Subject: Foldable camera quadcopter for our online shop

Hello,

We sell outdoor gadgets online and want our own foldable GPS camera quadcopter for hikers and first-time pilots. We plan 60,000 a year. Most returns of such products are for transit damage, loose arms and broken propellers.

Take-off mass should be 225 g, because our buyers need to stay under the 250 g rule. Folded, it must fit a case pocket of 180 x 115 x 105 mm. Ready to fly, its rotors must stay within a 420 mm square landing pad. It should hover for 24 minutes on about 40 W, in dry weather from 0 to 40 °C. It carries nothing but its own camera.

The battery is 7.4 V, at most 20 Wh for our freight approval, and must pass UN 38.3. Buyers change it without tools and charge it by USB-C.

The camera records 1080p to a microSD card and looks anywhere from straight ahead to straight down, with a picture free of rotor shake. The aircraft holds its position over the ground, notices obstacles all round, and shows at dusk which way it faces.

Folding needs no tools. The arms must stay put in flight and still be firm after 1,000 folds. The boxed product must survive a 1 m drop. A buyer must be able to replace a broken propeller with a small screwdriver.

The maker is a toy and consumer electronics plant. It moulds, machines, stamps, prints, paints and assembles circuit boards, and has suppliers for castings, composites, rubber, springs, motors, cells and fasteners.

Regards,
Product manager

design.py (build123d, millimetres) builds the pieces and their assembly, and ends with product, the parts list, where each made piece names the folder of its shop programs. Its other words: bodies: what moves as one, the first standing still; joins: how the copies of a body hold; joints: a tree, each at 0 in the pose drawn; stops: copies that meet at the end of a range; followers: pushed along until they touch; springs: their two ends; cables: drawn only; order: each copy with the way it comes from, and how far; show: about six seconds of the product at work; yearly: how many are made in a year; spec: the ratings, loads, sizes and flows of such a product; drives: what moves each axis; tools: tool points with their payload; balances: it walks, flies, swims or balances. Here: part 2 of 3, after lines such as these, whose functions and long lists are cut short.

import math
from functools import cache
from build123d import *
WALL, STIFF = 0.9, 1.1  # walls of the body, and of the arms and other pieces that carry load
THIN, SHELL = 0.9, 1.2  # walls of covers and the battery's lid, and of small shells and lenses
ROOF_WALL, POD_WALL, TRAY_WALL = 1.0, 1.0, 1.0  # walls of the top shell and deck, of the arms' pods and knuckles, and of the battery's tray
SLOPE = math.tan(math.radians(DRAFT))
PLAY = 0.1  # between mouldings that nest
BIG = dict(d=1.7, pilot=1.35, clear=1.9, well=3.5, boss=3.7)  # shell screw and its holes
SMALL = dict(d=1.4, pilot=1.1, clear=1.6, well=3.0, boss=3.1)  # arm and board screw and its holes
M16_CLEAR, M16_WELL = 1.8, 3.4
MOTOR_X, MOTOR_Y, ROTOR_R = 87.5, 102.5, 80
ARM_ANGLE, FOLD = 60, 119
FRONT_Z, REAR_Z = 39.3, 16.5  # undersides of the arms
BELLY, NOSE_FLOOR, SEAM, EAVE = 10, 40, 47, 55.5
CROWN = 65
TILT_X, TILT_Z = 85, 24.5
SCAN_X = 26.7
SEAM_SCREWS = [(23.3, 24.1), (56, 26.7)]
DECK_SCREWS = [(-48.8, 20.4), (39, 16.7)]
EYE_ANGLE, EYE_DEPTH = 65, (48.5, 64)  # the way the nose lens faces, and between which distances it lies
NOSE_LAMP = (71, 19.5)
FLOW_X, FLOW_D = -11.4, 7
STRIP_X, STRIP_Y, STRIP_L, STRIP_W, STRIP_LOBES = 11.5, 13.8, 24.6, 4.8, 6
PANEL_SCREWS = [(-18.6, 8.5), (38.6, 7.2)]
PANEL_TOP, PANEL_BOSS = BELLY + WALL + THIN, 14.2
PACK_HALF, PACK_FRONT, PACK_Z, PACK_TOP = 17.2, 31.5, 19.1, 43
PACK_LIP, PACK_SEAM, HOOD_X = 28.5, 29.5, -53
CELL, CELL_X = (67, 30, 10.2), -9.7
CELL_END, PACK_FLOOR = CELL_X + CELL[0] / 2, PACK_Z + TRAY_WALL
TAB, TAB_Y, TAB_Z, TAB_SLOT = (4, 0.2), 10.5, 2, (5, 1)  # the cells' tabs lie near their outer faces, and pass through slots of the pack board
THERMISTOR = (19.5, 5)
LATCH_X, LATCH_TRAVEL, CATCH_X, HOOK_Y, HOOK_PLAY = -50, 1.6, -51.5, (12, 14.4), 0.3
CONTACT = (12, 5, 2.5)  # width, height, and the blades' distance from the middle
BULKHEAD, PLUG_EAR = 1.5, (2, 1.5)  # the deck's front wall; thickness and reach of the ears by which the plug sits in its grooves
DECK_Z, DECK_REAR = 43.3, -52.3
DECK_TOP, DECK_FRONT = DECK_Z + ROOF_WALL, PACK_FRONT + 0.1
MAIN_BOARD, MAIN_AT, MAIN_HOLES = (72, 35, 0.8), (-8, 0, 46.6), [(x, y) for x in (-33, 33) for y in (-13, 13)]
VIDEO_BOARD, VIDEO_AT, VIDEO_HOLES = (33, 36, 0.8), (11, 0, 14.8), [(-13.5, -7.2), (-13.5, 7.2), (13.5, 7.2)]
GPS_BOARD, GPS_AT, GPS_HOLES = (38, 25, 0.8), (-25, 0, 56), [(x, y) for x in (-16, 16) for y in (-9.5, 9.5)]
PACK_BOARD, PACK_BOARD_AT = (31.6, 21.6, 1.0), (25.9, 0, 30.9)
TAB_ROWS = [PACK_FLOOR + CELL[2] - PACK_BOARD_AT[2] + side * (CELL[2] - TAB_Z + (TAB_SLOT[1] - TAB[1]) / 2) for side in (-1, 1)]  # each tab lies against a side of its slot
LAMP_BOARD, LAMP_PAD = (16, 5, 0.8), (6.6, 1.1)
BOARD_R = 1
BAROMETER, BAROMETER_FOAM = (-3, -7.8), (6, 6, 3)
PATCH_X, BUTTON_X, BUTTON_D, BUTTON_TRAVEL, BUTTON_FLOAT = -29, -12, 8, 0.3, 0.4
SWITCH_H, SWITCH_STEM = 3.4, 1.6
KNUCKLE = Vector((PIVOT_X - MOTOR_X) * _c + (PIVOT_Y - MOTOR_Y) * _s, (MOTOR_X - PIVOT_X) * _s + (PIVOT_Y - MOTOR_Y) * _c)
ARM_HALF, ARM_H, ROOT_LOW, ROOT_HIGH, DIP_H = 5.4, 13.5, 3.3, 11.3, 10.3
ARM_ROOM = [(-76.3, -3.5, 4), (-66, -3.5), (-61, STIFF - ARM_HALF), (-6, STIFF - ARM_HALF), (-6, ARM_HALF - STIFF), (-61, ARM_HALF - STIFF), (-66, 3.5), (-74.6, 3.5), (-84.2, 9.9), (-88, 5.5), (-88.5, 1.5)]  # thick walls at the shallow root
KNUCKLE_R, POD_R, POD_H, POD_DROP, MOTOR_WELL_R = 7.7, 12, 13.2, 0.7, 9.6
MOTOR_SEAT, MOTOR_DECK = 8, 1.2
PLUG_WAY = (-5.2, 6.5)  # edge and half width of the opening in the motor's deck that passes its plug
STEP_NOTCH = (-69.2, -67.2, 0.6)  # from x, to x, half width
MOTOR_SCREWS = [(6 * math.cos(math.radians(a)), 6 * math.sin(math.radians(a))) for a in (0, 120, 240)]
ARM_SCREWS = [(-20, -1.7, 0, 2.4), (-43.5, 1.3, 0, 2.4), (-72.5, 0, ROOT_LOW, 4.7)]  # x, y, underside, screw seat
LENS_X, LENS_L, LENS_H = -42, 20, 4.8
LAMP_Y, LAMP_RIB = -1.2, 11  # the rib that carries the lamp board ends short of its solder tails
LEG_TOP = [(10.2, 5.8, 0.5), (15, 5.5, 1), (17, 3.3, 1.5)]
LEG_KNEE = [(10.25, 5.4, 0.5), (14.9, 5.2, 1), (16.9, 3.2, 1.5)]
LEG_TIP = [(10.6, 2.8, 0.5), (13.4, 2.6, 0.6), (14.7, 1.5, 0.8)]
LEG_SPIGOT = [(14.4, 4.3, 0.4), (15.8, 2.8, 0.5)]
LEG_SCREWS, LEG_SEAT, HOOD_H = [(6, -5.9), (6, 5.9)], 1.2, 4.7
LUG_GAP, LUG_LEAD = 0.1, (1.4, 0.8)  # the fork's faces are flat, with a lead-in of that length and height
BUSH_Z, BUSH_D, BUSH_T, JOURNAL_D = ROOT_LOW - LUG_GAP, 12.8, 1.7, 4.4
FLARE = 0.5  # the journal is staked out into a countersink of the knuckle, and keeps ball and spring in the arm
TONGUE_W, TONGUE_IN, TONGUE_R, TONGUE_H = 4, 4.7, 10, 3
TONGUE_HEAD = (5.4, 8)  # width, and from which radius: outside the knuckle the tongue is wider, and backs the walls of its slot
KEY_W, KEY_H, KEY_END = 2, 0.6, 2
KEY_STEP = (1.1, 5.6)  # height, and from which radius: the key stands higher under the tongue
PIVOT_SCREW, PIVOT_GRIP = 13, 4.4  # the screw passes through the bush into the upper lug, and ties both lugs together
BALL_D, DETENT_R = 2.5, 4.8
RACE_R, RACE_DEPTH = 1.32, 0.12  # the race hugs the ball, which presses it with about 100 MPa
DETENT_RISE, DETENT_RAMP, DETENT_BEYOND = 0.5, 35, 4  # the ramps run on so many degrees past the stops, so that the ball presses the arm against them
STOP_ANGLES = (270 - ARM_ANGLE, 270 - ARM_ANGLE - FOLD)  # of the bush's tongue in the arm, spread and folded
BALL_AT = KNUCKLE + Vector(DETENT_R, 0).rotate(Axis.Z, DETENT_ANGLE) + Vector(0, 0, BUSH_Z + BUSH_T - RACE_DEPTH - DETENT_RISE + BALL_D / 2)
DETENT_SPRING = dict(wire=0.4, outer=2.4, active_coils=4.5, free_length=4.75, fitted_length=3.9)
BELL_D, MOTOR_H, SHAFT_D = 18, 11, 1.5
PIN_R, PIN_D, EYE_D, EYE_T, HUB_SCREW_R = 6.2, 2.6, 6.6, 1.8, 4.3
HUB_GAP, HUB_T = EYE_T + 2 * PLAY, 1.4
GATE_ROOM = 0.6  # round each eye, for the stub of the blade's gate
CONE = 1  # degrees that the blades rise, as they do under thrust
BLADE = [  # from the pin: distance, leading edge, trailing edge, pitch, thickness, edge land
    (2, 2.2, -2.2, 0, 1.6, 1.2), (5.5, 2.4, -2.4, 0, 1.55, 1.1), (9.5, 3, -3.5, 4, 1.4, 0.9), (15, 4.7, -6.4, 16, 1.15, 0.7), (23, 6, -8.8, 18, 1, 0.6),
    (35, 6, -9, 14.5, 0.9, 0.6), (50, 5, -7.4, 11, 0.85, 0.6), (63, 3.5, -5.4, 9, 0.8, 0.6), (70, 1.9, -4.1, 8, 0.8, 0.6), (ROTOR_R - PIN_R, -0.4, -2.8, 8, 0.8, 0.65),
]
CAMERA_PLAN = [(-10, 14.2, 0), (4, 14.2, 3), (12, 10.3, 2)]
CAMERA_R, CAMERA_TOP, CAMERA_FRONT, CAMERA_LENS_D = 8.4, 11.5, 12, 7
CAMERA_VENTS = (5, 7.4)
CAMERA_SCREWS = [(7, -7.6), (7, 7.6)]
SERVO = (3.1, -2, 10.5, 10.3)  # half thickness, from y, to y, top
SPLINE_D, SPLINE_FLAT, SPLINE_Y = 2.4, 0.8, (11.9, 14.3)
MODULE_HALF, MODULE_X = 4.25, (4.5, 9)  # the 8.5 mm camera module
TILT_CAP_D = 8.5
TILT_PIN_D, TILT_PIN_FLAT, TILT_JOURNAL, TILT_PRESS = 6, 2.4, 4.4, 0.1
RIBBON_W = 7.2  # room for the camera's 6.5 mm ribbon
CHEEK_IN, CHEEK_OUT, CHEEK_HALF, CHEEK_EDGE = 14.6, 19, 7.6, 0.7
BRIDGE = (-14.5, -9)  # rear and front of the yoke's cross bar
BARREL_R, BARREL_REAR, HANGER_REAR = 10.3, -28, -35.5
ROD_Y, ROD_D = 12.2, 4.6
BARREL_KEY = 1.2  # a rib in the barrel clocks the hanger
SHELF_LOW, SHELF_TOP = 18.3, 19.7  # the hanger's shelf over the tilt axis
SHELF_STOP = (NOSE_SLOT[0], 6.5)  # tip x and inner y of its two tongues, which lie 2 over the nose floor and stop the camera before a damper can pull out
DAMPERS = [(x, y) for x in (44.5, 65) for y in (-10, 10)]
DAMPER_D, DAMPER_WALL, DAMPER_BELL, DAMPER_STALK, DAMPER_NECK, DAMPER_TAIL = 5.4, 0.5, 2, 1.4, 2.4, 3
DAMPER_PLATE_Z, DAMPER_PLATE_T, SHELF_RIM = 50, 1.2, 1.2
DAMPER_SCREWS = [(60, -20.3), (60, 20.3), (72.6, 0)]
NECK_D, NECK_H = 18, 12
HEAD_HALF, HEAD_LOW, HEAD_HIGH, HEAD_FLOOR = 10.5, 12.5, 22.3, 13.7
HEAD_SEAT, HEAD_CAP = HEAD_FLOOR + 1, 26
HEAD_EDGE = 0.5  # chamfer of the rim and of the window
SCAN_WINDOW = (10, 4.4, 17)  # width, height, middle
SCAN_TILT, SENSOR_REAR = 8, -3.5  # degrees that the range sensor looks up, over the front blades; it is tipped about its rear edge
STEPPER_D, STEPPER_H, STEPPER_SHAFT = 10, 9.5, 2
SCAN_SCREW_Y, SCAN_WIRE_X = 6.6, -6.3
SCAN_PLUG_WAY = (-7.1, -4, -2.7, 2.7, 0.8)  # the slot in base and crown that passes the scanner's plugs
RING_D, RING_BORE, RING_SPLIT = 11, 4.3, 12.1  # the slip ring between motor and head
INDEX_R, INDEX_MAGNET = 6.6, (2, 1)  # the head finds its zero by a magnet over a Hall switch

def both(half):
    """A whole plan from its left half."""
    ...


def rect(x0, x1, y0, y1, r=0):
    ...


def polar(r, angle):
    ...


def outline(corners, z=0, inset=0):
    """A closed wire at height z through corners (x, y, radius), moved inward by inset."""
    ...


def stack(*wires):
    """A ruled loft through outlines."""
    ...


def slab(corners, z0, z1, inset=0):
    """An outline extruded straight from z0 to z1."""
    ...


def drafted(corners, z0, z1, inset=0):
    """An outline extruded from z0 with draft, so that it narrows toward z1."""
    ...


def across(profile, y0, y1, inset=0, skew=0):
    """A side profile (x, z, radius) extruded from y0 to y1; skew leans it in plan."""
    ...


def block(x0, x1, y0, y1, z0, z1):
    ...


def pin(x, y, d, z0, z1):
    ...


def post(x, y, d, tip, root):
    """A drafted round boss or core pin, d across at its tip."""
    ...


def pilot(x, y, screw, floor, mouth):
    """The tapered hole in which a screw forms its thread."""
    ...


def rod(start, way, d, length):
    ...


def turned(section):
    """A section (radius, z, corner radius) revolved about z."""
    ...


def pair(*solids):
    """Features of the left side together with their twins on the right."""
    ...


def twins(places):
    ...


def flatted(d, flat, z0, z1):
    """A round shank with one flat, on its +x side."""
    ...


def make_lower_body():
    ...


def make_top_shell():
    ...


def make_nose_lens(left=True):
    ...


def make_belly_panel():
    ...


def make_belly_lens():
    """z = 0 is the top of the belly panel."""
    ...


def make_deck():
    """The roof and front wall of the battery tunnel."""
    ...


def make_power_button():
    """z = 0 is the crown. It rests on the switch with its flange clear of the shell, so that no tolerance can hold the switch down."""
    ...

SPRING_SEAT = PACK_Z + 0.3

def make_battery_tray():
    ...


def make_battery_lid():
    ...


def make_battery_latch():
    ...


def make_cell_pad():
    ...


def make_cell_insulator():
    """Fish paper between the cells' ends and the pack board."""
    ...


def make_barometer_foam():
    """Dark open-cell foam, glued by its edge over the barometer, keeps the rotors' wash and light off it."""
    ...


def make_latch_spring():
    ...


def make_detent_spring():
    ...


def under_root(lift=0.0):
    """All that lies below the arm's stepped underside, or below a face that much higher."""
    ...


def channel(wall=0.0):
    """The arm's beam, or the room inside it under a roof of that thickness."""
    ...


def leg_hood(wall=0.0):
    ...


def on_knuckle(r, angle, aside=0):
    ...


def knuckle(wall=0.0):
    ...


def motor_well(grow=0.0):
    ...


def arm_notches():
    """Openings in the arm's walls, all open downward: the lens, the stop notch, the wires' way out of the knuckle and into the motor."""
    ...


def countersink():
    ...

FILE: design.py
@cache
def make_arm_shell(front, handed):
    """The front left and rear right arms; handed gives their mirror images, front right and rear left."""
    deck = MOTOR_SEAT - MOTOR_DECK
    at = on_knuckle
    with BuildPart() as shell:
        add([channel(), knuckle()])
        add(turned([(0, 0), (POD_R, 0), (POD_R - 0.15, 10.2, 5), (MOTOR_WELL_R + 1.1, POD_H), (0, POD_H)]))
        if front:
            add(leg_hood())
        add(under_root(), mode=Mode.SUBTRACT)
        # Hollow beam, pod and knuckle
        add(channel(STIFF) - post(KNUCKLE.X, KNUCKLE.Y, 2 * KNUCKLE_R, 0, ROOT_HIGH) - post(0, 0, 2 * MOTOR_WELL_R + 2.2, 0, 15), mode=Mode.SUBTRACT)
        add([post(0, 0, 2 * (POD_R - POD_WALL - 0.15), deck, -1), motor_well(), knuckle(POD_WALL)], mode=Mode.SUBTRACT)
        if front:
            add(leg_hood(POD_WALL), mode=Mode.SUBTRACT)
        add(drafted([at(5.5, -92), at(6.4, -92), at(6.9, -74), at(8.6, -56), at(8.6, -50), at(5.5, -52)], 1, ROOT_HIGH - STIFF - 0.1), mode=Mode.SUBTRACT)
        add(arm_notches(), mode=Mode.SUBTRACT)
        # Hub, detent well, stops and screw bosses
        hub_end = BUSH_Z + BUSH_T + PLAY
        add([post(KNUCKLE.X, KNUCKLE.Y, JOURNAL_D + 2.4, hub_end, ROOT_HIGH - 0.5), post(BALL_AT.X, BALL_AT.Y, BALL_D + 2.2, hub_end, ROOT_HIGH - 0.5)])
        for angle, side in zip(STOP_ANGLES, (1, -1)):  # stop blocks
            face = side * TONGUE_W / 2
            add(drafted([at(TONGUE_IN, angle, face), at(6.8, angle, face), at(7.1, angle + 38 * side), at(5.3, angle + 42 * side)], ROOT_HIGH - 0.5, hub_end, -0.055))
        add([post(x, y, SMALL["boss"], seat + THIN, (ROOT_HIGH if low else ARM_H) - 0.5) for x, y, low, seat in ARM_SCREWS])
        x, y, _, seat = ARM_SCREWS[0]
        add(drafted(rect(x - 0.7, x + 0.7, 0.5 - ARM_HALF, y), ARM_H - 0.5, seat + THIN))  # ties the outer boss to the wall
        add([post(KNUCKLE.X, KNUCKLE.Y, JOURNAL_D + 0.2, ROOT_HIGH, 0), countersink(), post(BALL_AT.X, BALL_AT.Y, BALL_D, ROOT_HIGH - THIN, 0)], mode=Mode.SUBTRACT)
        add([pilot(x, y, SMALL, seat + 5.6, seat + THIN) for x, y, low, seat in ARM_SCREWS], mode=Mode.SUBTRACT)
        add([pin(0, 0, 5, 0, POD_H), *[pin(x, y, M16_CLEAR, 0, POD_H) for x, y in MOTOR_SCREWS]], mode=Mode.SUBTRACT)
        add(pin(0, 0, 2 * MOTOR_WELL_R - 0.6, deck - 1, MOTOR_SEAT + 0.5) & block(-POD_R, PLUG_WAY[0], -PLUG_WAY[1], PLUG_WAY[1], 0, POD_H), mode=Mode.SUBTRACT)
        if handed:
            mirror(about=Plane.XZ, mode=Mode.REPLACE)
    return shell.part


def cover_wells(front):
    """x, y, diameter, underside and screw seat of each well in an arm cover."""
    wells = [(x, y, SMALL["well"], low, seat) for x, y, low, seat in ARM_SCREWS]
    wells += [(x, y, M16_WELL, 0, MOTOR_SEAT - MOTOR_DECK - THIN) for x, y in MOTOR_SCREWS]
    return wells + [(x, y, SMALL["well"], 0, LEG_SEAT) for x, y in LEG_SCREWS if front]


@cache
def make_arm_cover(front, handed):
    with BuildPart() as cover:
        add([slab(ARM_ROOM, 0, 6, 0.15), pin(0, 0, 2 * (POD_R - POD_WALL - 0.18), 0, 6)])
        add(block(LENS_X - LENS_L / 2 + PLAY, LENS_X + LENS_L / 2 - PLAY, -ARM_HALF, 0, 0, 6))  # tab under the lens
        add(under_root(THIN), mode=Mode.INTERSECT)
        add([under_root(), pin(KNUCKLE.X, KNUCKLE.Y, 2 * KNUCKLE_R + 0.3, 0, 7)], mode=Mode.SUBTRACT)
        add(turned([(0, -POD_DROP), (POD_R - 0.9, -POD_DROP), (POD_R - 0.3, -0.25), (POD_R - 0.3, 0), (0, 0)]))
        add([post(x, y, d + 1.8, seat + THIN, low + 0.5) for x, y, d, low, seat in cover_wells(front)])
        add(block(LENS_X - LAMP_RIB / 2, LENS_X + LAMP_RIB / 2, LAMP_Y, LAMP_Y + THIN, 0.5, THIN + 2.2))  # carries the lamp board
        add([post(x, y, d, seat, low - 1) for x, y, d, low, seat in cover_wells(front)], mode=Mode.SUBTRACT)
        add([pin(x, y, M16_CLEAR if d == M16_WELL else SMALL["clear"], 0, 8) for x, y, d, low, seat in cover_wells(front)], mode=Mode.SUBTRACT)
        add(block(LEG_TOP[0][0] - PLAY, 13, -7, 7, -1, 2) if front else turned([(0, -1), (1.9, -1), (0.7, 0), (0.7, 2), (0, 2)]), mode=Mode.SUBTRACT)
        add(slab(rect(*STEP_NOTCH[:2], -STEP_NOTCH[2], STEP_NOTCH[2], 0.5), 0, ROOT_LOW + 2), mode=Mode.SUBTRACT)
        if handed:
            mirror(about=Plane.XZ, mode=Mode.REPLACE)
    return cover.part


@cache
def make_arm_lens():
    """z = 0 is the inside of the arm's wall, y = 0 the top of the cover."""
    with BuildPart() as lens:
        add(slab(rect(-LENS_L / 2 + PLAY, LENS_L / 2 - PLAY, 0, LENS_H - THIN - 0.05), 0, STIFF + 0.05))
        add(slab(rect(-LENS_L / 2 - 1.2, LENS_L / 2 + 1.2, 0, LENS_H), -SHELL, 0))
    return lens.part


@cache
def make_leg():
    inner, flange = LEG_TOP[0][0], LEG_SEAT + THIN
    with BuildPart() as leg:
        add(stack(outline(both(LEG_TIP), -FRONT_Z, 0.3), outline(both(LEG_TIP), 0.5 - FRONT_Z), outline(both(LEG_KNEE), -6), outline(both(LEG_TOP), 0)))
        add(slab(both([(inner, 4.3), *LEG_SPIGOT]), 0, flange))  # spigot in the arm's hood
        add(slab(both([(4.2, 7.4, 1.6), (7.4, 7.6, 1.2), (9.3, 4.3, 0.5), *LEG_SPIGOT]), flange, flange + SHELL))
        add(block(8.8, inner + 0.5, -3.9, 3.9, THIN + PLAY, flange))  # stiffens the flange's root
        add([post(x, y, SMALL["boss"], MOTOR_SEAT - MOTOR_DECK - 0.3, flange + 0.5) for x, y in LEG_SCREWS])
        add(slab(rect(2, 8.8, -2.9, 2.9, 2.7), 0, 8), mode=Mode.SUBTRACT)
        add(stack(outline(rect(11.8, 13.7, -1.3, 1.3, 0.5), -33), outline(rect(11.4, 14.6, -3.1, 3.1, 1.2), flange + SHELL)), mode=Mode.SUBTRACT)
        add([pin(x, y, SMALL["pilot"], 0, 8) for x, y in LEG_SCREWS], mode=Mode.SUBTRACT)
    return leg.part


def detent_ramp():
    """The way of the ball down from the race at one stop, and on to the pocket's end."""
    angle, slope = 90 - FOLD / 2, math.radians(DETENT_RAMP)
    along = polar(1, angle + 90 + DETENT_BEYOND / 2)
    up, normal = along * math.cos(slope) + Vector(0, 0, math.sin(slope)), along * -math.sin(slope) + Vector(0, 0, math.cos(slope))
    ball = polar(DETENT_R, angle) + Vector(0, 0, BALL_AT.Z - BUSH_Z)
    end = ball + normal * (RACE_R - BALL_D / 2) - up * (DETENT_R * math.radians(DETENT_BEYOND) / math.cos(slope))
    return Plane(end, x_dir=normal, z_dir=up) * turned([(0, -RACE_R), (RACE_R, -RACE_R, RACE_R - 0.05), (RACE_R, BALL_D), (0, BALL_D)])


@cache
def make_pivot_bush(staked=True):
    """The tongue points to -y, into the body. Before it is staked the journal is plain, and longer by the flare's volume."""
    top, r, bore = ROOT_HIGH + LUG_GAP - BUSH_Z, JOURNAL_D / 2, BIG["clear"] / 2
    end = [(r, top - FLARE - 0.15), (r + FLARE, top - 0.15), (r + FLARE, top), (bore, top)] if staked else [(r, top), (r - 0.3, top + 0.3), (bore, top + 0.3)]
    with BuildPart() as bush:
        add(turned([(bore, 0), (BUSH_D / 2, 0), (BUSH_D / 2, BUSH_T), (r + SLOPE * (top - BUSH_T), BUSH_T), *end]))
        add(block(-TONGUE_W / 2, TONGUE_W / 2, -TONGUE_R, -TONGUE_IN, 0, TONGUE_H))
        add(block(-TONGUE_HEAD[0] / 2, TONGUE_HEAD[0] / 2, -TONGUE_R, -TONGUE_HEAD[1], 0, TONGUE_H))
        for high, start, corner in ((KEY_H, KEY_END, 0.9), (*KEY_STEP, 0.3)):  # the key's slot
            add(slab(rect(-KEY_W / 2, KEY_W / 2, -TONGUE_R - 2, -start, corner), 0, high + 0.05, -PLAY), mode=Mode.SUBTRACT)
        add([detent_ramp(), detent_ramp().mirror(Plane.YZ)], mode=Mode.SUBTRACT)
        with BuildSketch(Plane.XZ.rotated((0, 0, 90 - FOLD / 2))):
            with Locations((DETENT_R, BUSH_T - RACE_DEPTH + RACE_R)):
                Circle(RACE_R)
        revolve(axis=Axis.Z, revolution_arc=FOLD, mode=Mode.SUBTRACT)
    return bush.part


# ---------------------------------------------------------------- Propellers
def blade_height(row, y):
    """The middle of the blade's thickness at y: cone, pitch and 4% of camber."""
    x, lead, trail, pitch, *_ = row
    return max(x - BLADE[1][0], 0) * math.tan(math.radians(CONE)) + y * math.tan(math.radians(pitch)) + min(pitch / 8, 1) * 0.16 * (lead - y) * (y - trail) / (lead - trail)


@cache
def make_blade(clockwise):
    sections = []
    for row in BLADE:
        x, lead, trail, pitch, thick, land = row
        top, bottom = ([Vector(x, y, blade_height(row, y) + side * t / 2) for y, t in ((lead, land), ((lead + trail) / 2, thick), (trail, land))] for side in (1, -1))
        sections.append(Wire([Edge.make_spline(top), Edge.make_line(top[2], bottom[2]), Edge.make_spline(bottom[::-1]), Edge.make_line(bottom[0], top[0])]))
    with BuildPart() as blade:
        Cylinder(EYE_D / 2, EYE_T)
        add(Solid.make_loft(sections))
        Cylinder(PIN_D / 2 + PLAY, EYE_T, mode=Mode.SUBTRACT)
        if clockwise:
            mirror(about=Plane.XZ, mode=Mode.REPLACE)
    return blade.part


@cache
def make_prop_hub():
    """z = 0 is the top of the motor's bell."""
    with BuildPart() as hub:
        with BuildSketch(Plane.XY.offset(HUB_GAP)):
            SlotCenterToCenter(2 * PIN_R, EYE_D)
            SlotCenterToCenter(2 * HUB_SCREW_R, 5.2, rotation=90)
            fillet([v for v in vertices() if abs(v.X) < 3 and abs(v.Y) < EYE_D / 2 + PLAY], 0.9)
        extrude(amount=HUB_T)
        with BuildSketch():
            SlotCenterToCenter(2 * HUB_SCREW_R, 5.2, rotation=90)
            with GridLocations(2 * PIN_R, 0, 2, 1):
                Circle(EYE_D / 2 + GATE_ROOM, mode=Mode.SUBTRACT)
                Circle(PIN_D / 2)
        extrude(amount=HUB_GAP)
        with Locations((0, 0, HUB_GAP + HUB_T)):
            Hole(SHAFT_D / 2 + 0.05)
            with GridLocations(0, 2 * HUB_SCREW_R, 1, 2):
                CounterBoreHole(M16_CLEAR / 2, M16_WELL / 2, HUB_GAP + HUB_T - STIFF)
    return hub.part


# ---------------------------------------------------------------- Camera
def camera_skin(side, wall=0.0):
    """The upper (1) or lower (-1) half of the camera housing, or the room a wall inside it."""
    plan, high = both(CAMERA_PLAN), CAMERA_TOP if side > 0 else CAMERA_R
    solid = stack(outline(plan, -side * bool(wall), wall), outline(plan, side * (high - 1.4 - wall * 0.4), wall + 0.15), outline(plan, side * (high - wall), 1.5 + wall * 0.4))
    if side < 0:
        profile = [(-CAMERA_R - 0.03, 3), (-CAMERA_R + 0.1, -CAMERA_R - 0.3, CAMERA_R - 0.2), (16, -CAMERA_R - 0.3), (16, 3)]
    else:
        profile = [(-CAMERA_R - 0.1, -3), (-CAMERA_R + 0.2, 5, 5), (-4.3, CAMERA_TOP + 0.8), (8, CAMERA_TOP + 0.8), (14, 6), (14, -3)]
    return solid & across(profile, -16, 16, wall)


def camera_ports():
    """Lens and trunnion holes, halved by the seam."""
    return [rod((CAMERA_FRONT - 2.5, 0, 0), (1, 0, 0), CAMERA_LENS_D + 0.1, 4), *pair(rod((0, 12.4, 0), (0, 1, 0), TILT_JOURNAL + 2 * PLAY, 3))]


def camera_vents():
    return pair(*[drafted(rect(-9.5, -2.5, y - 0.6, y + 0.6), -CAMERA_R - 1, -4.2) for y in CAMERA_VENTS])


def camera_cable_notch():
    return block(-9.5, -6.8, -RIBBON_W / 2, RIBBON_W / 2, -1, 2.9)


@cache
def make_camera_lower():
    half, y0, y1, _ = SERVO
    with BuildPart() as inside:
        add([drafted(rect(-half - 1.2, half + 1.2, y - 0.6, y + 0.6), -CAMERA_R, 0) for y in (y0 + 2, y1 - 1.3)])  # the servo's cradle
        add(drafted(rect(-2, 2, y0 - 1.2, y0), -CAMERA_R, 0))
        add(block(-half - 0.05, half + 0.05, y0, y1 + 1, -half, 1), mode=Mode.SUBTRACT)
        add(drafted(rect(6.2, 7.4, -4, 4), -CAMERA_R, -MODULE_HALF))  # seat of the camera module
        add([post(x, y, SMALL["boss"], 0, -CAMERA_R) for x, y in CAMERA_SCREWS])
        add(camera_skin(-1, SHELL / 2), mode=Mode.INTERSECT)
    with BuildPart() as lower:
        add(camera_skin(-1))
        add(camera_skin(-1, SHELL), mode=Mode.SUBTRACT)
        add(inside.part)
        add([*camera_ports(), *camera_vents()], mode=Mode.SUBTRACT)
        add([pilot(x, y, SMALL, -5, 0) for x, y in CAMERA_SCREWS], mode=Mode.SUBTRACT)
    return lower.part


@cache
def make_camera_upper():
    with BuildPart() as upper:
        add(camera_skin(1))
        add(camera_skin(1, SHELL), mode=Mode.SUBTRACT)
        inside = [post(x, y, SMALL["well"] + 2.2, 0, CAMERA_TOP) for x, y in CAMERA_SCREWS] + [drafted(rect(6.2, 7.4, -4, 4), CAMERA_TOP, MODULE_HALF + 0.05), *pair(drafted(rect(-5.2, -3.4, 11.6, 14), CAMERA_TOP, 0), drafted(rect(6, 10, 9.4, 13), CAMERA_TOP, 0))]
        add([feature & camera_skin(1, SHELL / 2) for feature in inside])
        add(pair(block(-5, -3.6, 11.8, CAMERA_PLAN[0][1] - SHELL - 0.05, -1, 0)))  # tongues that centre it
        add([*camera_ports(), camera_cable_notch()], mode=Mode.SUBTRACT)
        add([post(x, y, SMALL["well"], SHELL, CAMERA_TOP + 1) for x, y in CAMERA_SCREWS], mode=Mode.SUBTRACT)
        add([pin(x, y, SMALL["clear"], -1, 2) for x, y in CAMERA_SCREWS], mode=Mode.SUBTRACT)
    return upper.part


def tilt_holes():
    return [Rot(0, 90 * side, 0) * Rot(0, 0, 90) * flatted(TILT_PIN_D, TILT_PIN_FLAT, CHEEK_IN - 0.3, CHEEK_OUT + 1) for side in (-1, 1)]


def yoke_rooms(wall):
    rear, front = BRIDGE
    rooms = [drafted(rect(-CHEEK_OUT, CHEEK_OUT, -CHEEK_HALF, CHEEK_HALF, 1.4), rear - 0.5, front - wall, wall), post(0, 0, 2 * (BARREL_R - wall - 0.3), front - wall, BARREL_REAR - 1)]
    return rooms + [drafted(rect(side * CHEEK_IN, side * CHEEK_OUT, -CHEEK_HALF, CHEEK_HALF, 1.4), rear, -3.5 - wall, wall + 0.1) for side in (-1, 1)]


@cache
def make_yoke():
    """x runs along the tilt axis, y up, z forward."""
    rear, front = BRIDGE
    cheek = [(rear - 2, -CHEEK_HALF), (8, -CHEEK_HALF + 0.3, 7), (8, CHEEK_HALF - 0.3, 7), (rear - 2, CHEEK_HALF)]
    with BuildPart() as yoke:
        add(drafted(rect(-CHEEK_OUT, CHEEK_OUT, -CHEEK_HALF - 0.2, CHEEK_HALF + 0.2, 0.8), rear, 9))
        add(Rot(0, -90, 0) * stack(*[outline(cheek, side * x, inset) for side in (-1, 1) for x, inset in [(CHEEK_OUT + 0.1, CHEEK_EDGE + 0.3), (CHEEK_OUT - CHEEK_EDGE - 0.2, 0)][::-side]]), mode=Mode.INTERSECT)
        add(across([(-CHEEK_IN, front), (CHEEK_IN, front), (CHEEK_IN + 0.25, 10), (-CHEEK_IN - 0.25, 10)], -10, 10), mode=Mode.SUBTRACT)
        bridge_room, barrel_room, *cheek_rooms = yoke_rooms(STIFF)
        add(cheek_rooms, mode=Mode.SUBTRACT)
        add(bridge_room - post(0, 0, 2 * BARREL_R, rear, front), mode=Mode.SUBTRACT)
        add(turned([(0, BARREL_REAR), (BARREL_R - 0.45, BARREL_REAR), (BARREL_R - 0.17, BARREL_REAR + 0.3), (BARREL_R, rear), (BARREL_R - 0.07, front), (0, front)]))
        add([post(x, 0, ROD_D - 0.4, BARREL_REAR, front - 0.5) for x in (-ROD_Y, ROD_Y)])
        add([barrel_room, *tilt_holes(), slab(rect(-RIBBON_W / 2 - 0.3, RIBBON_W / 2 + 0.3, -0.5, 6.5, 1), front - 2, front + 1)], mode=Mode.SUBTRACT)
        add(drafted(rect(-BARREL_KEY / 2 - 0.2, BARREL_KEY / 2 + 0.2, BARREL_R - 2.6, BARREL_R - 0.6), front - 0.5, BARREL_REAR))
        add([pilot(x, 0, SMALL, BARREL_REAR + 8, BARREL_REAR) for x in (-ROD_Y, ROD_Y)], mode=Mode.SUBTRACT)
    return yoke.part


@cache
def make_tilt_pin():
    """z = 0 is the underside of its head. The camera's halves close round the journal, and the collar behind their wall keeps the pin in."""
    end, collar, r = CHEEK_OUT - SPLINE_Y[0] - 0.05, CHEEK_OUT - CAMERA_PLAN[0][1] + SHELL + 0.2, TILT_PIN_D / 2 - PLAY
    with BuildPart() as tilt_pin:
        add(turned([(0, 0), (TILT_CAP_D / 2, 0), (TILT_CAP_D / 2, 0.5), (TILT_CAP_D / 2 - 0.5, 1), (0, 1)]))
        add(flatted(TILT_PIN_D + TILT_PRESS, TILT_PIN_FLAT + TILT_PRESS / 2, CHEEK_IN - CHEEK_OUT, 0))
        add(turned([(0, -end), (r - 0.3, -end), (r, 0.3 - end), (r, -collar), (TILT_JOURNAL / 2, -collar), (TILT_JOURNAL / 2, CHEEK_IN - CHEEK_OUT), (0, CHEEK_IN - CHEEK_OUT)]) - block(TILT_PIN_FLAT - PLAY, 4, -4, 4, -8, 0))
        add(flatted(SPLINE_D, SPLINE_FLAT, -end, -0.2), mode=Mode.SUBTRACT)
    return tilt_pin.part


def hanger_plan():
    return [(-BARREL_R, -BARREL_R, BARREL_R - 0.1), (BARREL_R, -BARREL_R, BARREL_R - 0.1), (BARREL_R, 5, 8), (7.2, 13, 8), (7.2, SHELF_LOW + 0.9), (-7.2, SHELF_LOW + 0.9), (-7.2, 13, 8), (-BARREL_R, 5, 8)]


def shelf_profile():
    rear, tip = DAMPERS[0][0] - TILT_X - DAMPER_D / 2 - SHELF_RIM, SHELF_STOP[0] - TILT_X
    return [(rear, SHELF_LOW + 0.15), (BARREL_REAR, SHELF_LOW), (tip, SHELF_LOW + 0.2), (tip, SHELF_TOP), (rear, SHELF_TOP)]


@cache
def make_hanger():
    """x runs along the tilt axis, y up, z forward."""
    shelf = shelf_profile()
    (rear, _), _, (tip, _), *_ = shelf
    reach = DAMPER_D / 2 + SHELF_RIM
    half, front, inner = DAMPERS[1][1] + reach, DAMPERS[2][0] - TILT_X + reach, SHELF_STOP[1]
    plan = [(x, z, r) for z, x, r in both([(rear, half, reach), (tip, half, 1.5), (tip, inner, 1.5), (front, inner, 2)])]
    with BuildPart() as hanger:
        add(drafted(hanger_plan(), BARREL_REAR, HANGER_REAR))
        add(slab(rect(-ROD_Y - 2.3, ROD_Y + 2.3, -2.3, 2.3, 2.2), BARREL_REAR - SHELL, BARREL_REAR))
        add(pin(0, 0, 2 * (BARREL_R - STIFF - 0.2), BARREL_REAR, BARREL_REAR + 1.2))  # pilot in the barrel
        add(block(-BARREL_KEY / 2 - 0.05, BARREL_KEY / 2 + 0.05, 0, BARREL_R, BARREL_REAR, BARREL_REAR + 2), mode=Mode.SUBTRACT)
        add(drafted(hanger_plan(), HANGER_REAR - 1, BARREL_REAR - SHELL, SHELL), mode=Mode.SUBTRACT)
        add((Rot(0, -90, 0) * slab(shelf, -half - 1, half + 1)) & across(plan, 17, 21))
        add([pin(0, 0, 2 * (BARREL_R - STIFF - SHELL - 0.2), BARREL_REAR - 2, BARREL_REAR + 2), *[pin(x, 0, SMALL["clear"], BARREL_REAR - 2, BARREL_REAR) for x in (-ROD_Y, ROD_Y)]], mode=Mode.SUBTRACT)
        add([rod((y, SHELF_LOW - 0.5, x - TILT_X), (0, 1, 0), DAMPER_D, 3) for x, y in DAMPERS], mode=Mode.SUBTRACT)
    return hanger.part


@cache
def make_damper_plate():
    """z = 0 is its underside."""
    (rear, side), _, (front, _), _ = DAMPERS
    _, (ear_x, ear_y), (tip_x, _) = DAMPER_SCREWS
    half = 3 - side
    with BuildPart() as plate:
        add(slab(both([(rear - 3, half, 2.8), (ear_x - 5, half, 2), (ear_x - 2.5, ear_y + 2.5, 2), (ear_x + 2.5, ear_y + 2.5, 2), (ear_x + 3, half, 1), (front + 3.7, half, 2.8), (front + 3.7, 5, 2), (tip_x + 2.7, 2.5, 2)]), 0, DAMPER_PLATE_T))
        add(slab(rect(rear + 1, front - 1, -7, 7, 3), -1, 2), mode=Mode.SUBTRACT)
        with Locations(*DAMPERS):
            Cylinder(DAMPER_NECK / 2, 4, mode=Mode.SUBTRACT)
        with Locations(*DAMPER_SCREWS):
            Cylinder(BIG["clear"] / 2, 4, mode=Mode.SUBTRACT)
    return plate.part


@cache
def make_damper():
    """A thin bell of soft silicone, buttoned into the hanger's shelf by its rim, and drawn up into the plate by its tail. z = 0 is the top of the shelf."""
    gap, grip = DAMPER_PLATE_Z - TILT_Z - SHELF_TOP, SHELF_TOP - SHELF_LOW
    r, t, stalk, neck, top = DAMPER_D / 2, DAMPER_WALL, DAMPER_STALK / 2, DAMPER_NECK / 2, gap + DAMPER_PLATE_T
    rim = [(r - t, -grip - 0.8), (r + 0.1, -grip - 0.8), (r + t, -grip - 0.4), (r + t, -grip), (r, -grip), (r, 0), (r + t, 0), (r + t, t), (r, t)]
    bell = [(r, DAMPER_BELL, 0.7), (stalk, DAMPER_BELL + 0.1, 0.3), (stalk, gap - 0.9), (neck + 0.6, gap - t), (neck + 0.6, gap)]
    head = [(neck, gap), (neck, top), (neck + 0.5, top), (neck + 0.5, top + 0.4), (0.7, top + 1.4), (0.6, top + 1.4 + DAMPER_TAIL), (0, top + 1.4 + DAMPER_TAIL)]
    with BuildPart() as damper:
        add(turned(rim + bell + head + [(0, DAMPER_BELL + 0.1 - t), (r - t, DAMPER_BELL - t, 0.2)]))
    return damper.part


# ---------------------------------------------------------------- Obstacle scanner
@cache
def make_scanner_base():
    """z = 0 is the crown."""
    with BuildPart() as base:
        add([post(0, 0, NECK_D - 0.3, NECK_H, 0), pin(0, 0, 4, -1, 0)])
        add(post(0, 0, NECK_D - 2 * SHELL - 0.3, STIFF, NECK_H + 1), mode=Mode.SUBTRACT)
        add([pin(0, 0, STEPPER_D + 1.9, STIFF, STIFF + 2.5), *[post(0, y, SMALL["boss"], 4.6, STIFF) for y in (-SCAN_SCREW_Y, SCAN_SCREW_Y)]])
        add(drafted(rect(RING_D / 2, NECK_D / 2 - 0.6, -0.6, 0.6), STIFF, STIFF + STEPPER_H))  # carries the index switch
        add([pin(0, 0, STEPPER_D + 0.1, STIFF, 6), slab(rect(*SCAN_PLUG_WAY), -1, 5)], mode=Mode.SUBTRACT)
        add([pin(0, y, SMALL["pilot"], 0, 5) for y in (-SCAN_SCREW_Y, SCAN_SCREW_Y)], mode=Mode.SUBTRACT)
    return base.part


def head_skin(wall=0.0):
    plan = rect(-HEAD_HALF, HEAD_HALF, -HEAD_HALF, HEAD_HALF, 1.3)
    rim = [outline(plan, HEAD_LOW - 1, wall)] if wall else [outline(plan, HEAD_LOW, HEAD_EDGE), outline(plan, HEAD_LOW + HEAD_EDGE)]
    return stack(*rim, outline(plan, HEAD_HIGH - wall / 2, wall + 0.14), outline([(x * 0.45, y * 0.45, r) for x, y, r in plan], HEAD_CAP - wall, wall / 4))


def scan_window():
    """The opening in the hood's right face, with its chamfered frame."""
    w, h, z = SCAN_WINDOW
    plan = rect(-w / 2, w / 2, z - h / 2, z + h / 2, 0.8)
    return Rot(90, 0, 0) * stack(outline(plan, HEAD_HALF - 1.6), outline(plan, HEAD_HALF - HEAD_EDGE - 0.1), outline(plan, HEAD_HALF + 0.1, -HEAD_EDGE - 0.2))


def scan_lamp_hole():
    return rod((-3.6, -HEAD_HALF - 1, 20.6), (0, 1, 0), 1, 2.5)


def scan_rear_hole():
    return rod((-HEAD_HALF - 1, 0, SCAN_WINDOW[2]), (1, 0, 0), 1, 2.5)


@cache
def make_scanner_hood():
    with BuildPart() as hood:
        add(head_skin())
        add(head_skin(SHELL), mode=Mode.SUBTRACT)
        add([drafted(rect(side * 7.8, side * (HEAD_HALF - 0.6), y - 0.7, y + 0.7), HEAD_CAP, HEAD_SEAT) & head_skin(SHELL / 2) for side in (-1, 1) for y in (-6, 6)])  # seat the floor
        add([scan_window(), scan_lamp_hole(), scan_rear_hole()], mode=Mode.SUBTRACT)
    return hood.part


@cache
def make_scanner_floor():
    with BuildPart() as floor:
        add(slab(rect(-HEAD_HALF, HEAD_HALF, -HEAD_HALF, HEAD_HALF, 1.3), HEAD_FLOOR, HEAD_SEAT, SHELL + PLAY))
        add(pin(0, 0, STEPPER_SHAFT + 2.2, STIFF + STEPPER_H + 0.4, HEAD_FLOOR))
        add(Rot(0, 0, 90) * across([(SENSOR_REAR, HEAD_SEAT - 0.5), (SENSOR_REAR, HEAD_SEAT), (-7.8, HEAD_SEAT + (7.8 + SENSOR_REAR) * math.tan(math.radians(SCAN_TILT))), (-7.8, HEAD_SEAT - 0.5)], -4, 4))  # wedge under the range sensor
        add([flatted(STEPPER_SHAFT + 0.04, 0.52, 0, HEAD_CAP), slab(rect(*SCAN_PLUG_WAY), 0, HEAD_CAP)], mode=Mode.SUBTRACT)
    return floor.part


@cache
def make_scanner_window():
    """z = 0 is the inside of the hood's wall."""
    w, h, _ = SCAN_WINDOW
    with BuildPart() as window:
        add([slab(rect(-w / 2, w / 2, -h / 2, h / 2, 0.8), 0, 0.5, PLAY), slab(rect(-w / 2 - 1.2, w / 2 + 1.2, -h / 2 + PLAY, h / 2 + 0.8, 0.5), -SHELL, 0)])
        add([Pos(x, 0.8) * turned([(0, 0.5), (1.2, 0.5), (0.6, 0.9), (0, 0.9)]) for x in (-1.8, 1.8)])  # lenses of the emitter and the receiver, which look up
    return window.part


# ---------------------------------------------------------------- Bare circuit boards
def make_board(size, holes=(), slots=()):
    with BuildPart() as board:
        with BuildSketch():
            RectangleRounded(*size[:2], BOARD_R)
            if holes:
                with Locations(*holes):
                    Circle(SMALL["clear"] / 2, mode=Mode.SUBTRACT)
            if slots:
                with Locations(*slots):
                    SlotOverall(*TAB_SLOT, mode=Mode.SUBTRACT)
        extrude(amount=size[2])
    return board.part

def make_main_board():
    return make_board(MAIN_BOARD, MAIN_HOLES)


def make_video_board():
    return make_board(VIDEO_BOARD, VIDEO_HOLES)


def make_gps_board():
    return make_board(GPS_BOARD, GPS_HOLES)


def make_pack_board():
    return make_board(PACK_BOARD, slots=[(side * TAB_Y, row) for side in (-1, 1) for row in TAB_ROWS])


def make_lamp_board():
    return make_board(LAMP_BOARD)


# ---------------------------------------------------------------- Bought parts
def make_screw(d, length, tapping=True):
    head, high = (1.9 * d, 0.83 * d) if tapping else (2 * d, 1.3)
    tip = [(0.15, -length), (d / 2, 0.8 * d - length)] if tapping else [(d / 2 - 0.2, -length), (d / 2, 0.2 - length)]
    with BuildPart() as screw:
        add(turned([(0, -length), *tip, (d / 2, 0), (head / 2, 0), (head / 2, high * 0.55), (head * 0.34, high), (0, high)]))
        with Locations((0, 0, high)):
            Box(d, 0.3, high, mode=Mode.SUBTRACT)
            Box(0.3, d, high, mode=Mode.SUBTRACT)
    return screw.part


def make_motor_stator():
    """Base, bearing tube and nine-tooth 15 x 4 stack of the 1504 motor; z = 0 is its seat."""
    with BuildPart() as stator:
        add([pin(0, 0, 16, 0, 2), pin(0, 0, 6, 2, 7.6)])
        with BuildSketch(Plane.XY.offset(3.4)):
            Circle(7.5)
            Circle(6.9, mode=Mode.SUBTRACT)
            with PolarLocations(7.2, 9, 20):
                Rectangle(2, 1.2, mode=Mode.SUBTRACT)
            with PolarLocations(4.9, 9):
                Rectangle(4.4, 1.1)
        extrude(amount=4)
        add([pin(0, 0, 3.2, 0, 8), pin(0, 0, 4, 0, 2), pin(0, 0, 4, 5.6, 8), *[pin(x, y, 1.6, 0, 2) for x, y in MOTOR_SCREWS]], mode=Mode.SUBTRACT)
    return stator.part


def make_motor_winding():
    coil = slab([(3.3, -1.05), (6.6, -2), (6.6, 2), (3.3, 1.05)], 2.5, 8.3) - block(3, 7, -0.56, 0.56, 3.39, 7.41)
    with BuildPart() as winding:
        add([Rot(0, 0, 40 * k) * coil for k in range(9)])
        add(turned([(3.2, 7.7), (4, 7.7), (4, 8.5), (3.2, 8.5)]))
    return winding.part


def make_motor_bearing():
    with BuildPart() as bearing:
        add(turned([(0.77, 0), (1.1, 0), (1.1, 0.15), (1.7, 0.15), (1.7, 0), (2, 0), (2, 2), (1.7, 2), (1.7, 1.85), (1.1, 1.85), (1.1, 2), (0.77, 2)]))
    return bearing.part


def make_motor_bell():
    """Bell with twelve magnets, shaft and retaining clip."""
    r, shaft = BELL_D / 2, SHAFT_D / 2
    with BuildPart() as bell:
        add(turned([(0, -0.9), (shaft, -0.9), (shaft, -0.45), (1.5, -0.45), (1.5, -0.05), (shaft, -0.05), (shaft, 7.65), (1.1, 7.65), (1.6, 9), (r - 0.5, 9), (r - 0.5, 2.4), (r, 2.4), (r, MOTOR_H - 0.5), (r - 0.5, MOTOR_H), (shaft, MOTOR_H), (shaft, MOTOR_H + 2), (0, MOTOR_H + 2)]))
        with BuildSketch(Plane.XY.offset(3.2)):
            with PolarLocations(8.1, 12):
                Rectangle(0.8, 3.2)
        extrude(amount=4.4)
        add([pin(0, y, 1.6, 8.6, MOTOR_H) for y in (-HUB_SCREW_R, HUB_SCREW_R)], mode=Mode.SUBTRACT)
        add([pin(*tuple(polar(6.3, a))[:2], 2.8, 8.6, MOTOR_H) for a in (50, 130, 230, 310)], mode=Mode.SUBTRACT)
    return bell.part


def make_unit(*solids, less=()):
    """The outside of a bought unit, from its plain solids."""
    with BuildPart() as unit:
        add(list(solids))
        if less:
            add(list(less), mode=Mode.SUBTRACT)
    return unit.part


def contact_blades(x0, x1):
    """The plug's blades, with chamfered tips."""
    return pair(across([(x0, -0.8), (x0 + 1, -1.5), (x1, -1.5), (x1, 1.5), (x0 + 1, 1.5), (x0, 0.8)], CONTACT[2] - 0.3, CONTACT[2] + 0.3))


def contact_slots(x0, x1):
    """The socket's slots, higher than the blades and with a funnel at the mouth."""
    side = [(x0, 0.3), (x1 - 0.9, 0.3), (x1, 0.9)]
    return pair(slab([(x, CONTACT[2] + y) for x, y in both(side)], -2, 2))


# ---------------------------------------------------------------- Places
ARMS = [  # name, front, handed, fore or aft, left or right
    ("front left", True, False, 1, 1), ("front right", True, True, 1, -1), ("rear left", False, True, -1, 1), ("rear right", False, False, -1, -1)]


def arm_place(k, x=0, y=0, z=0):
    """A place on arm k, given as on the front left arm."""
    _, front, handed, fore, side = ARMS[k]
    return Pos(fore * MOTOR_X, side * MOTOR_Y, FRONT_Z if front else REAR_Z) * Rot(0, 0, side * (ARM_ANGLE if front else 180 - ARM_ANGLE)) * Pos(x, -y if handed else y, z)


def arm_point(k, x, y, z):
    return list(arm_place(k, x, y, z).position)


def rotor_place(k):
    """The top of bell k, with x along its blades."""
    return Pos(arm_place(k, 0, 0, MOTOR_SEAT + MOTOR_H).position) * Rot(0, 0, ARM_ANGLE if ARMS[k][2] else 0)


def facing_lens(k):
    """Stands a flat piece up in arm k, its z toward the lens."""
    return Rot(0, 0, 180 if ARMS[k][2] else 0) * Rot(90, 0, 0)


UP = Rot(180, 0, 0)  # a screw driven from below
TILT, SCAN = Pos(TILT_X, 0, TILT_Z), Pos(SCAN_X, 0, CROWN)
FORWARD = Location(Plane.YZ)  # a piece whose z points to the nose
FOUR = range(4)

if __name__ == "__main__":
    shell_screw, pivot_screw, arm_screw, short_screw = make_screw(1.7, 6), make_screw(1.7, PIVOT_SCREW), make_screw(1.4, 5), make_screw(1.4, 4)
    motor_screw, hub_screw = make_screw(1.6, 4, False), make_screw(1.6, 3, False)
    stator, winding, bearing, bell = make_motor_stator(), make_motor_winding(), make_motor_bearing(), make_motor_bell()
    lamp_board, detent_spring, ball = make_lamp_board(), make_detent_spring(), make_unit(Solid.make_sphere(BALL_D / 2))
    board_face, half_w, half_h = PACK_BOARD_AT[0] + PACK_BOARD[2], CONTACT[0] / 2, CONTACT[1] / 2
    tab = block(CELL[0] / 2 - 1, board_face + 0.8 - CELL_X, TAB_Y - TAB[0] / 2, TAB_Y + TAB[0] / 2, TAB_Z - TAB[1] / 2, TAB_Z + TAB[1] / 2)
    cell = make_unit(across(rect(-CELL[0] / 2, CELL[0] / 2, 0, CELL[2], 1.5), -CELL[1] / 2, CELL[1] / 2), *pair(tab))
    thermistor = make_unit(slab(rect(-2.5, 2.5, -1.8, 1.8, 0.8), 0, 0.5))
    socket = make_unit(block(board_face, PACK_FRONT - 0.1, -half_w, half_w, -half_h, half_h), less=contact_slots(board_face + 0.6, PACK_FRONT))
    ears, ear_y = DECK_FRONT + BULKHEAD, half_w + PLUG_EAR[1]
    plug = make_unit(block(DECK_FRONT, ears, -half_w, half_w, -half_h, half_h), across([(ears, -half_h), (ears + PLUG_EAR[0], -half_h), (ears + PLUG_EAR[0], half_h, 0.5), (ears, half_h)], -ear_y, ear_y), *contact_blades(board_face + 1, DECK_FRONT))
    flow_camera = make_unit(block(-4, 4, -4, 4, 0, 3.5), turned([(0, -1.9), (1.2, -1.9), (2, -1.5), (2.6, -1.9), (FLOW_D / 2 - PLAY, -1.9), (FLOW_D / 2 - PLAY, 0), (0, 0)]))
    front_camera = make_unit(block(-MODULE_HALF, MODULE_HALF, -MODULE_HALF, MODULE_HALF, *MODULE_X), turned([(0, MODULE_X[1]), (CAMERA_LENS_D / 2, MODULE_X[1]), (CAMERA_LENS_D / 2, 12.2), (2.6, 12.2), (1.8, 11.5), (0, 11.9)]))
    servo = make_unit(block(-SERVO[0], SERVO[0], SERVO[1], SERVO[2], -SERVO[0], SERVO[3]), rod((0, SERVO[2], 0), (0, 1, 0), 5, 1.2), less=[rod((0, SERVO[2] - 3, 0), (0, 1, 0), SPLINE_D + 0.04, 5)])
    servo_shaft = make_unit(pin(0, 0, SPLINE_D, SERVO[2] - 2.95, SPLINE_Y[0]), flatted(SPLINE_D, SPLINE_FLAT, *SPLINE_Y))
    stepper = make_unit(pin(0, 0, STEPPER_D, 0, STEPPER_H), less=[pin(0, 0, STEPPER_SHAFT + 0.04, STEPPER_H - 4, STEPPER_H)])
    stepper_shaft = make_unit(pin(0, 0, STEPPER_SHAFT, STEPPER_H - 3.95, STEPPER_H + 0.4), flatted(STEPPER_SHAFT, 0.5, STEPPER_H + 0.4, HEAD_SEAT - STIFF))
    ring_stator = make_unit(pin(0, 0, RING_D, STIFF + STEPPER_H, RING_SPLIT), less=[pin(0, 0, RING_BORE + 0.3, 0, HEAD_CAP)])
    ring_rotor = make_unit(pin(0, 0, RING_D, RING_SPLIT + 0.04, HEAD_FLOOR), less=[pin(0, 0, RING_BORE, 0, HEAD_CAP)])
    range_sensor = make_unit(block(-7, 7, -4.5, -3.5, 0, 6), block(-4, 4, -7.9, -4.5, 0, 4.6))
    index_switch, index_magnet = make_unit(block(-0.8, 0.8, -1.45, 1.45, 0, 1.1)), make_unit(pin(0, 0, INDEX_MAGNET[0], 0, INDEX_MAGNET[1]))
    patch = make_unit(slab(rect(-7.5, 7.5, -7.5, 7.5, 1.5), 0, 4), block(-5.5, 5.5, -5.5, 5.5, 4, 4.05))
    switch = make_unit(block(-3, 3, -3, 3, 0, SWITCH_H), less=[pin(0, 0, 3.54, SWITCH_H - 1.5 - BUTTON_TRAVEL, SWITCH_H)])
    switch_stem = make_unit(pin(0, 0, 3.5, SWITCH_H - 1.5, SWITCH_H + SWITCH_STEM))
    wifi_antenna = make_unit(block(-10, 10, -3, 3, 0, 0.4))
    gps_top = GPS_AT[2] + GPS_BOARD[2]
    left_pin, right_pin = (TILT * Rot(-90 * side, 0, 0) * Rot(0, 0, -90 * side) for side in (1, -1))

    assembly = Compound(children=[
        Location() * make_lower_body(),  # Lower body-1
        Location() * make_top_shell(),  # Top shell-1
        Location() * make_deck(),  # Deck-1
        Location() * make_belly_panel(),  # Belly panel-1
        *[Pos(x, y, PANEL_TOP) * make_belly_lens() for x, y in twins([(STRIP_X, STRIP_Y)])],  # Belly lens
        Rot(0, 0, EYE_ANGLE - 90) * make_nose_lens(True),  # Left nose lens-1
        Rot(0, 0, 90 - EYE_ANGLE) * make_nose_lens(False),  # Right nose lens-1
        Pos(BUTTON_X, 0, CROWN) * make_power_button(),  # Power button-1
        arm_place(0) * make_arm_shell(True, False),  # Front left arm-1
        arm_place(1) * make_arm_shell(True, True),  # Front right arm-1
        arm_place(2) * make_arm_shell(False, True),  # Rear left arm-1
        arm_place(3) * make_arm_shell(False, False),  # Rear right arm-1
        arm_place(0) * make_arm_cover(True, False),  # Front left cover-1
        arm_place(1) * make_arm_cover(True, True),  # Front right cover-1
        arm_place(2) * make_arm_cover(False, True),  # Rear left cover-1
        arm_place(3) * make_arm_cover(False, False),  # Rear right cover-1
        *[arm_place(k) * make_leg() for k in (0, 1)],  # Leg
        *[arm_place(k, LENS_X, STIFF + 0.07 - ARM_HALF, THIN) * facing_lens(k) * make_arm_lens() for k in (0, 1)],  # Front arm lens
        *[arm_place(k, LENS_X, STIFF + 0.07 - ARM_HALF, THIN) * facing_lens(k) * make_arm_lens() for k in (2, 3)],  # Rear arm lens
        *[arm_place(k, LENS_X, LAMP_Y, THIN + LAMP_BOARD[1] / 2) * facing_lens(k) * lamp_board for k in FOUR],  # Lamp board
        *[Pos(NOSE_LAMP[0], side * NOSE_LAMP[1], NOSE_FLOOR + WALL + LAMP_BOARD[1] / 2) * Rot(0, 0, 90 + 90 * side) * Rot(90, 0, 0) * lamp_board for side in (1, -1)],  # Lamp board
        *[Pos(arm_place(k, KNUCKLE.X, KNUCKLE.Y, BUSH_Z).position) * Rot(0, 0, 90 - 90 * ARMS[k][4]) * make_pivot_bush() for k in FOUR],  # Pivot bush
        *[arm_place(k, *BALL_AT) * ball for k in FOUR],  # Detent ball
        *[arm_place(k, BALL_AT.X, BALL_AT.Y, ROOT_HIGH - THIN - DETENT_SPRING["fitted_length"]) * detent_spring for k in FOUR],  # Detent spring
        *[arm_place(k, 0, 0, MOTOR_SEAT) * stator for k in FOUR],  # Motor stator
        *[arm_place(k, 0, 0, MOTOR_SEAT) * winding for k in FOUR],  # Motor winding
        *[arm_place(k, 0, 0, MOTOR_SEAT + z) * bearing for k in FOUR for z in (0, 5.6)],  # Motor bearing
        *[rotor_place(k) * Pos(0, 0, -MOTOR_H) * bell for k in FOUR],  # Motor bell
        *[rotor_place(k) * make_prop_hub() for k in FOUR],  # Prop hub
        *[rotor_place(k) * Rot(0, 0, a) * Pos(PIN_R, 0, HUB_GAP / 2) * make_blade(True) for k in (1, 2) for a in (0, 180)],  # Blade CW
        *[rotor_place(k) * Rot(0, 0, a) * Pos(PIN_R, 0, HUB_GAP / 2) * make_blade(False) for k in (0, 3) for a in (0, 180)],  # Blade CCW
        Pos(0, 0, DAMPER_PLATE_Z) * make_damper_plate(),  # Damper plate-1
        *[Pos(x, y, TILT_Z + SHELF_TOP) * make_damper() for x, y in DAMPERS],  # Damper
        TILT * FORWARD * make_hanger(),  # Hanger-1
        TILT * FORWARD * make_yoke(),  # Yoke-1
        *[place * Pos(0, 0, CHEEK_OUT) * make_tilt_pin() for place in (left_pin, right_pin)],  # Tilt pin
        TILT * make_camera_lower(),  # Camera lower-1
        TILT * make_camera_upper(),  # Camera upper-1
        TILT * FORWARD * front_camera,  # Front camera-1
        TILT * servo,  # Tilt servo-1
        left_pin * servo_shaft,  # Tilt servo shaft-1
        SCAN * make_scanner_base(),  # Scanner base-1
        SCAN * make_scanner_floor(),  # Scanner floor-1
        SCAN * make_scanner_hood(),  # Scanner hood-1
        SCAN * Pos(0, SHELL + 0.11 - HEAD_HALF, SCAN_WINDOW[2]) * Rot(90, 0, 0) * make_scanner_window(),  # Scanner window-1
        SCAN * Pos(0, 0, STIFF) * stepper,  # Scan motor-1
        SCAN * Pos(0, 0, STIFF) * stepper_shaft,  # Scan motor shaft-1
        SCAN * ring_stator,  # Slip ring stator-1
        SCAN * ring_rotor,  # Slip ring rotor-1
        SCAN * Pos(0, SENSOR_REAR, HEAD_SEAT) * Rot(-SCAN_TILT, 0, 0) * Pos(0, -SENSOR_REAR, 0) * range_sensor,  # Range sensor-1
        SCAN * Pos(INDEX_R, 0, STIFF + STEPPER_H) * index_switch,  # Index switch-1
        SCAN * Pos(INDEX_R, 0, HEAD_FLOOR - INDEX_MAGNET[1]) * index_magnet,  # Index magnet-1
        Location() * make_battery_tray(),  # Battery tray-1
        Location() * make_battery_lid(),  # Battery lid-1
        Location() * make_battery_latch(),  # Battery latch-1
        Pos(LATCH_X, 0, SPRING_SEAT) * make_latch_spring(),  # Latch spring-1
        *[Pos(CELL_X, 0, PACK_FLOOR + 2 * k * CELL[2]) * Rot(180 * k, 0, 0) * cell for k in (0, 1)],  # Cell
        Pos(CELL_X, 0, PACK_FLOOR + 2 * CELL[2]) * make_cell_pad(),  # Cell pad-1
        Pos(CELL_END, 0, PACK_FLOOR + CELL[2]) * FORWARD * make_cell_insulator(),  # Cell insulator-1
        Pos(*THERMISTOR, PACK_FLOOR + 2 * CELL[2]) * thermistor,  # Cell thermistor-1
        Pos(*PACK_BOARD_AT) * FORWARD * make_pack_board(),  # Pack board-1
        Pos(0, 0, PACK_SEAM) * socket,  # Battery socket-1
        Pos(0, 0, PACK_SEAM) * plug,  # Battery plug-1
        Pos(*MAIN_AT) * make_main_board(),  # Main board-1
        Pos(*BAROMETER, MAIN_AT[2] + MAIN_BOARD[2]) * make_barometer_foam(),  # Barometer foam-1
        Pos(*VIDEO_AT) * make_video_board(),  # Video board-1
        Pos(*GPS_AT) * make_gps_board(),  # GPS board-1
        Pos(PATCH_X, 0, gps_top) * patch,  # GPS antenna-1
        Pos(BUTTON_X, 0, gps_top) * switch,  # Power switch-1
        Pos(BUTTON_X, 0, gps_top) * switch_stem,  # Power switch stem-1
        Pos(FLOW_X, 0, PANEL_TOP) * flow_camera,  # Flow camera-1
        Pos(-33.5, 0, BELLY + WALL) * wifi_antenna,  # WiFi antenna-1
        *[Pos(x, y, SEAM - THIN) * UP * shell_screw for x, y in twins(SEAM_SCREWS)],  # Shell screw
        *[Pos(x, y, DECK_Z - THIN) * UP * shell_screw for x, y in twins(DECK_SCREWS)],  # Shell screw
        *[arm_place(k, KNUCKLE.X, KNUCKLE.Y, BUSH_Z - THIN) * UP * pivot_screw for k in FOUR],  # Pivot screw
        *[Pos(x, y, DAMPER_PLATE_Z + DAMPER_PLATE_T) * shell_screw for x, y in DAMPER_SCREWS],  # Damper plate screw
        *[arm_place(k, x, y, seat) * UP * arm_screw for k in FOUR for x, y, _, seat in ARM_SCREWS],  # Arm screw
        *[arm_place(k, x, y, LEG_SEAT) * UP * arm_screw for k in (0, 1) for x, y in LEG_SCREWS],  # Leg screw
        *[arm_place(k, x, y, MOTOR_SEAT - MOTOR_DECK - THIN) * UP * motor_screw for k in FOUR for x, y in MOTOR_SCREWS],  # Motor screw
        *[rotor_place(k) * Pos(0, y, STIFF) * hub_screw for k in FOUR for y in (-HUB_SCREW_R, HUB_SCREW_R)],  # Hub screw
        *[TILT * Pos(x, y, SHELL) * arm_screw for x, y in CAMERA_SCREWS],  # Camera screw
        *[TILT * FORWARD * Pos(x, 0, BARREL_REAR - SHELL) * UP * arm_screw for x in (-ROD_Y, ROD_Y)],  # Yoke screw
        *[SCAN * Pos(0, y, -ROOF_WALL) * UP * arm_screw for y in (-SCAN_SCREW_Y, SCAN_SCREW_Y)],  # Scanner screw
        *[Pos(*GPS_AT) * Pos(x, y) * UP * arm_screw for x, y in GPS_HOLES],  # GPS screw
        *[Pos(*MAIN_AT) * Pos(x, y, MAIN_BOARD[2]) * short_screw for x, y in MAIN_HOLES],  # Main board screw
        *[Pos(x, y, PANEL_BOSS + THIN) * short_screw for x, y in twins(PANEL_SCREWS)],  # Panel screw
        *[Pos(*VIDEO_AT) * Pos(x, y, VIDEO_BOARD[2]) * short_screw for x, y in VIDEO_HOLES],  # Video board screw
    ])

# ---------------------------------------------------------------- Product
GREY, DARK, BLACK = "#5c5f61 plastic", "#44474a plastic", "#2b2c2e plastic"
MOTOR = "brushless outrunner motor 1504 2100 KV 7.4 V 30 W"
SERVO_NAME = "micro servo 1.7 g 5 V 0.3 A"
STEPPER_NAME = "geared micro stepper motor 10 mm 5 V 0.15 A"
RING_NAME = "pancake slip ring 11 x 3, 3 ways, 24 V 0.5 A"
SWITCH_NAME = "tact switch 6 x 6 x 5, 12 V 50 mA"


def made(name, material, finish, folder=None, **more):
    return {name: {"folder": folder or name.lower().replace(" ", "_"), "material": material, "finish": finish, **more}}


def bought(name, what, finish, material, grams, **more):
    return {name: {"bought": what, "finish": finish, "material": material, "grams": grams, **more}}


def tapped(places, z0, z1):
    return [{"male": False, "d": 1.6, "pitch": 0.35, "from": [x, y, z0], "to": [x, y, z1]} for x, y in places]


pieces = {}
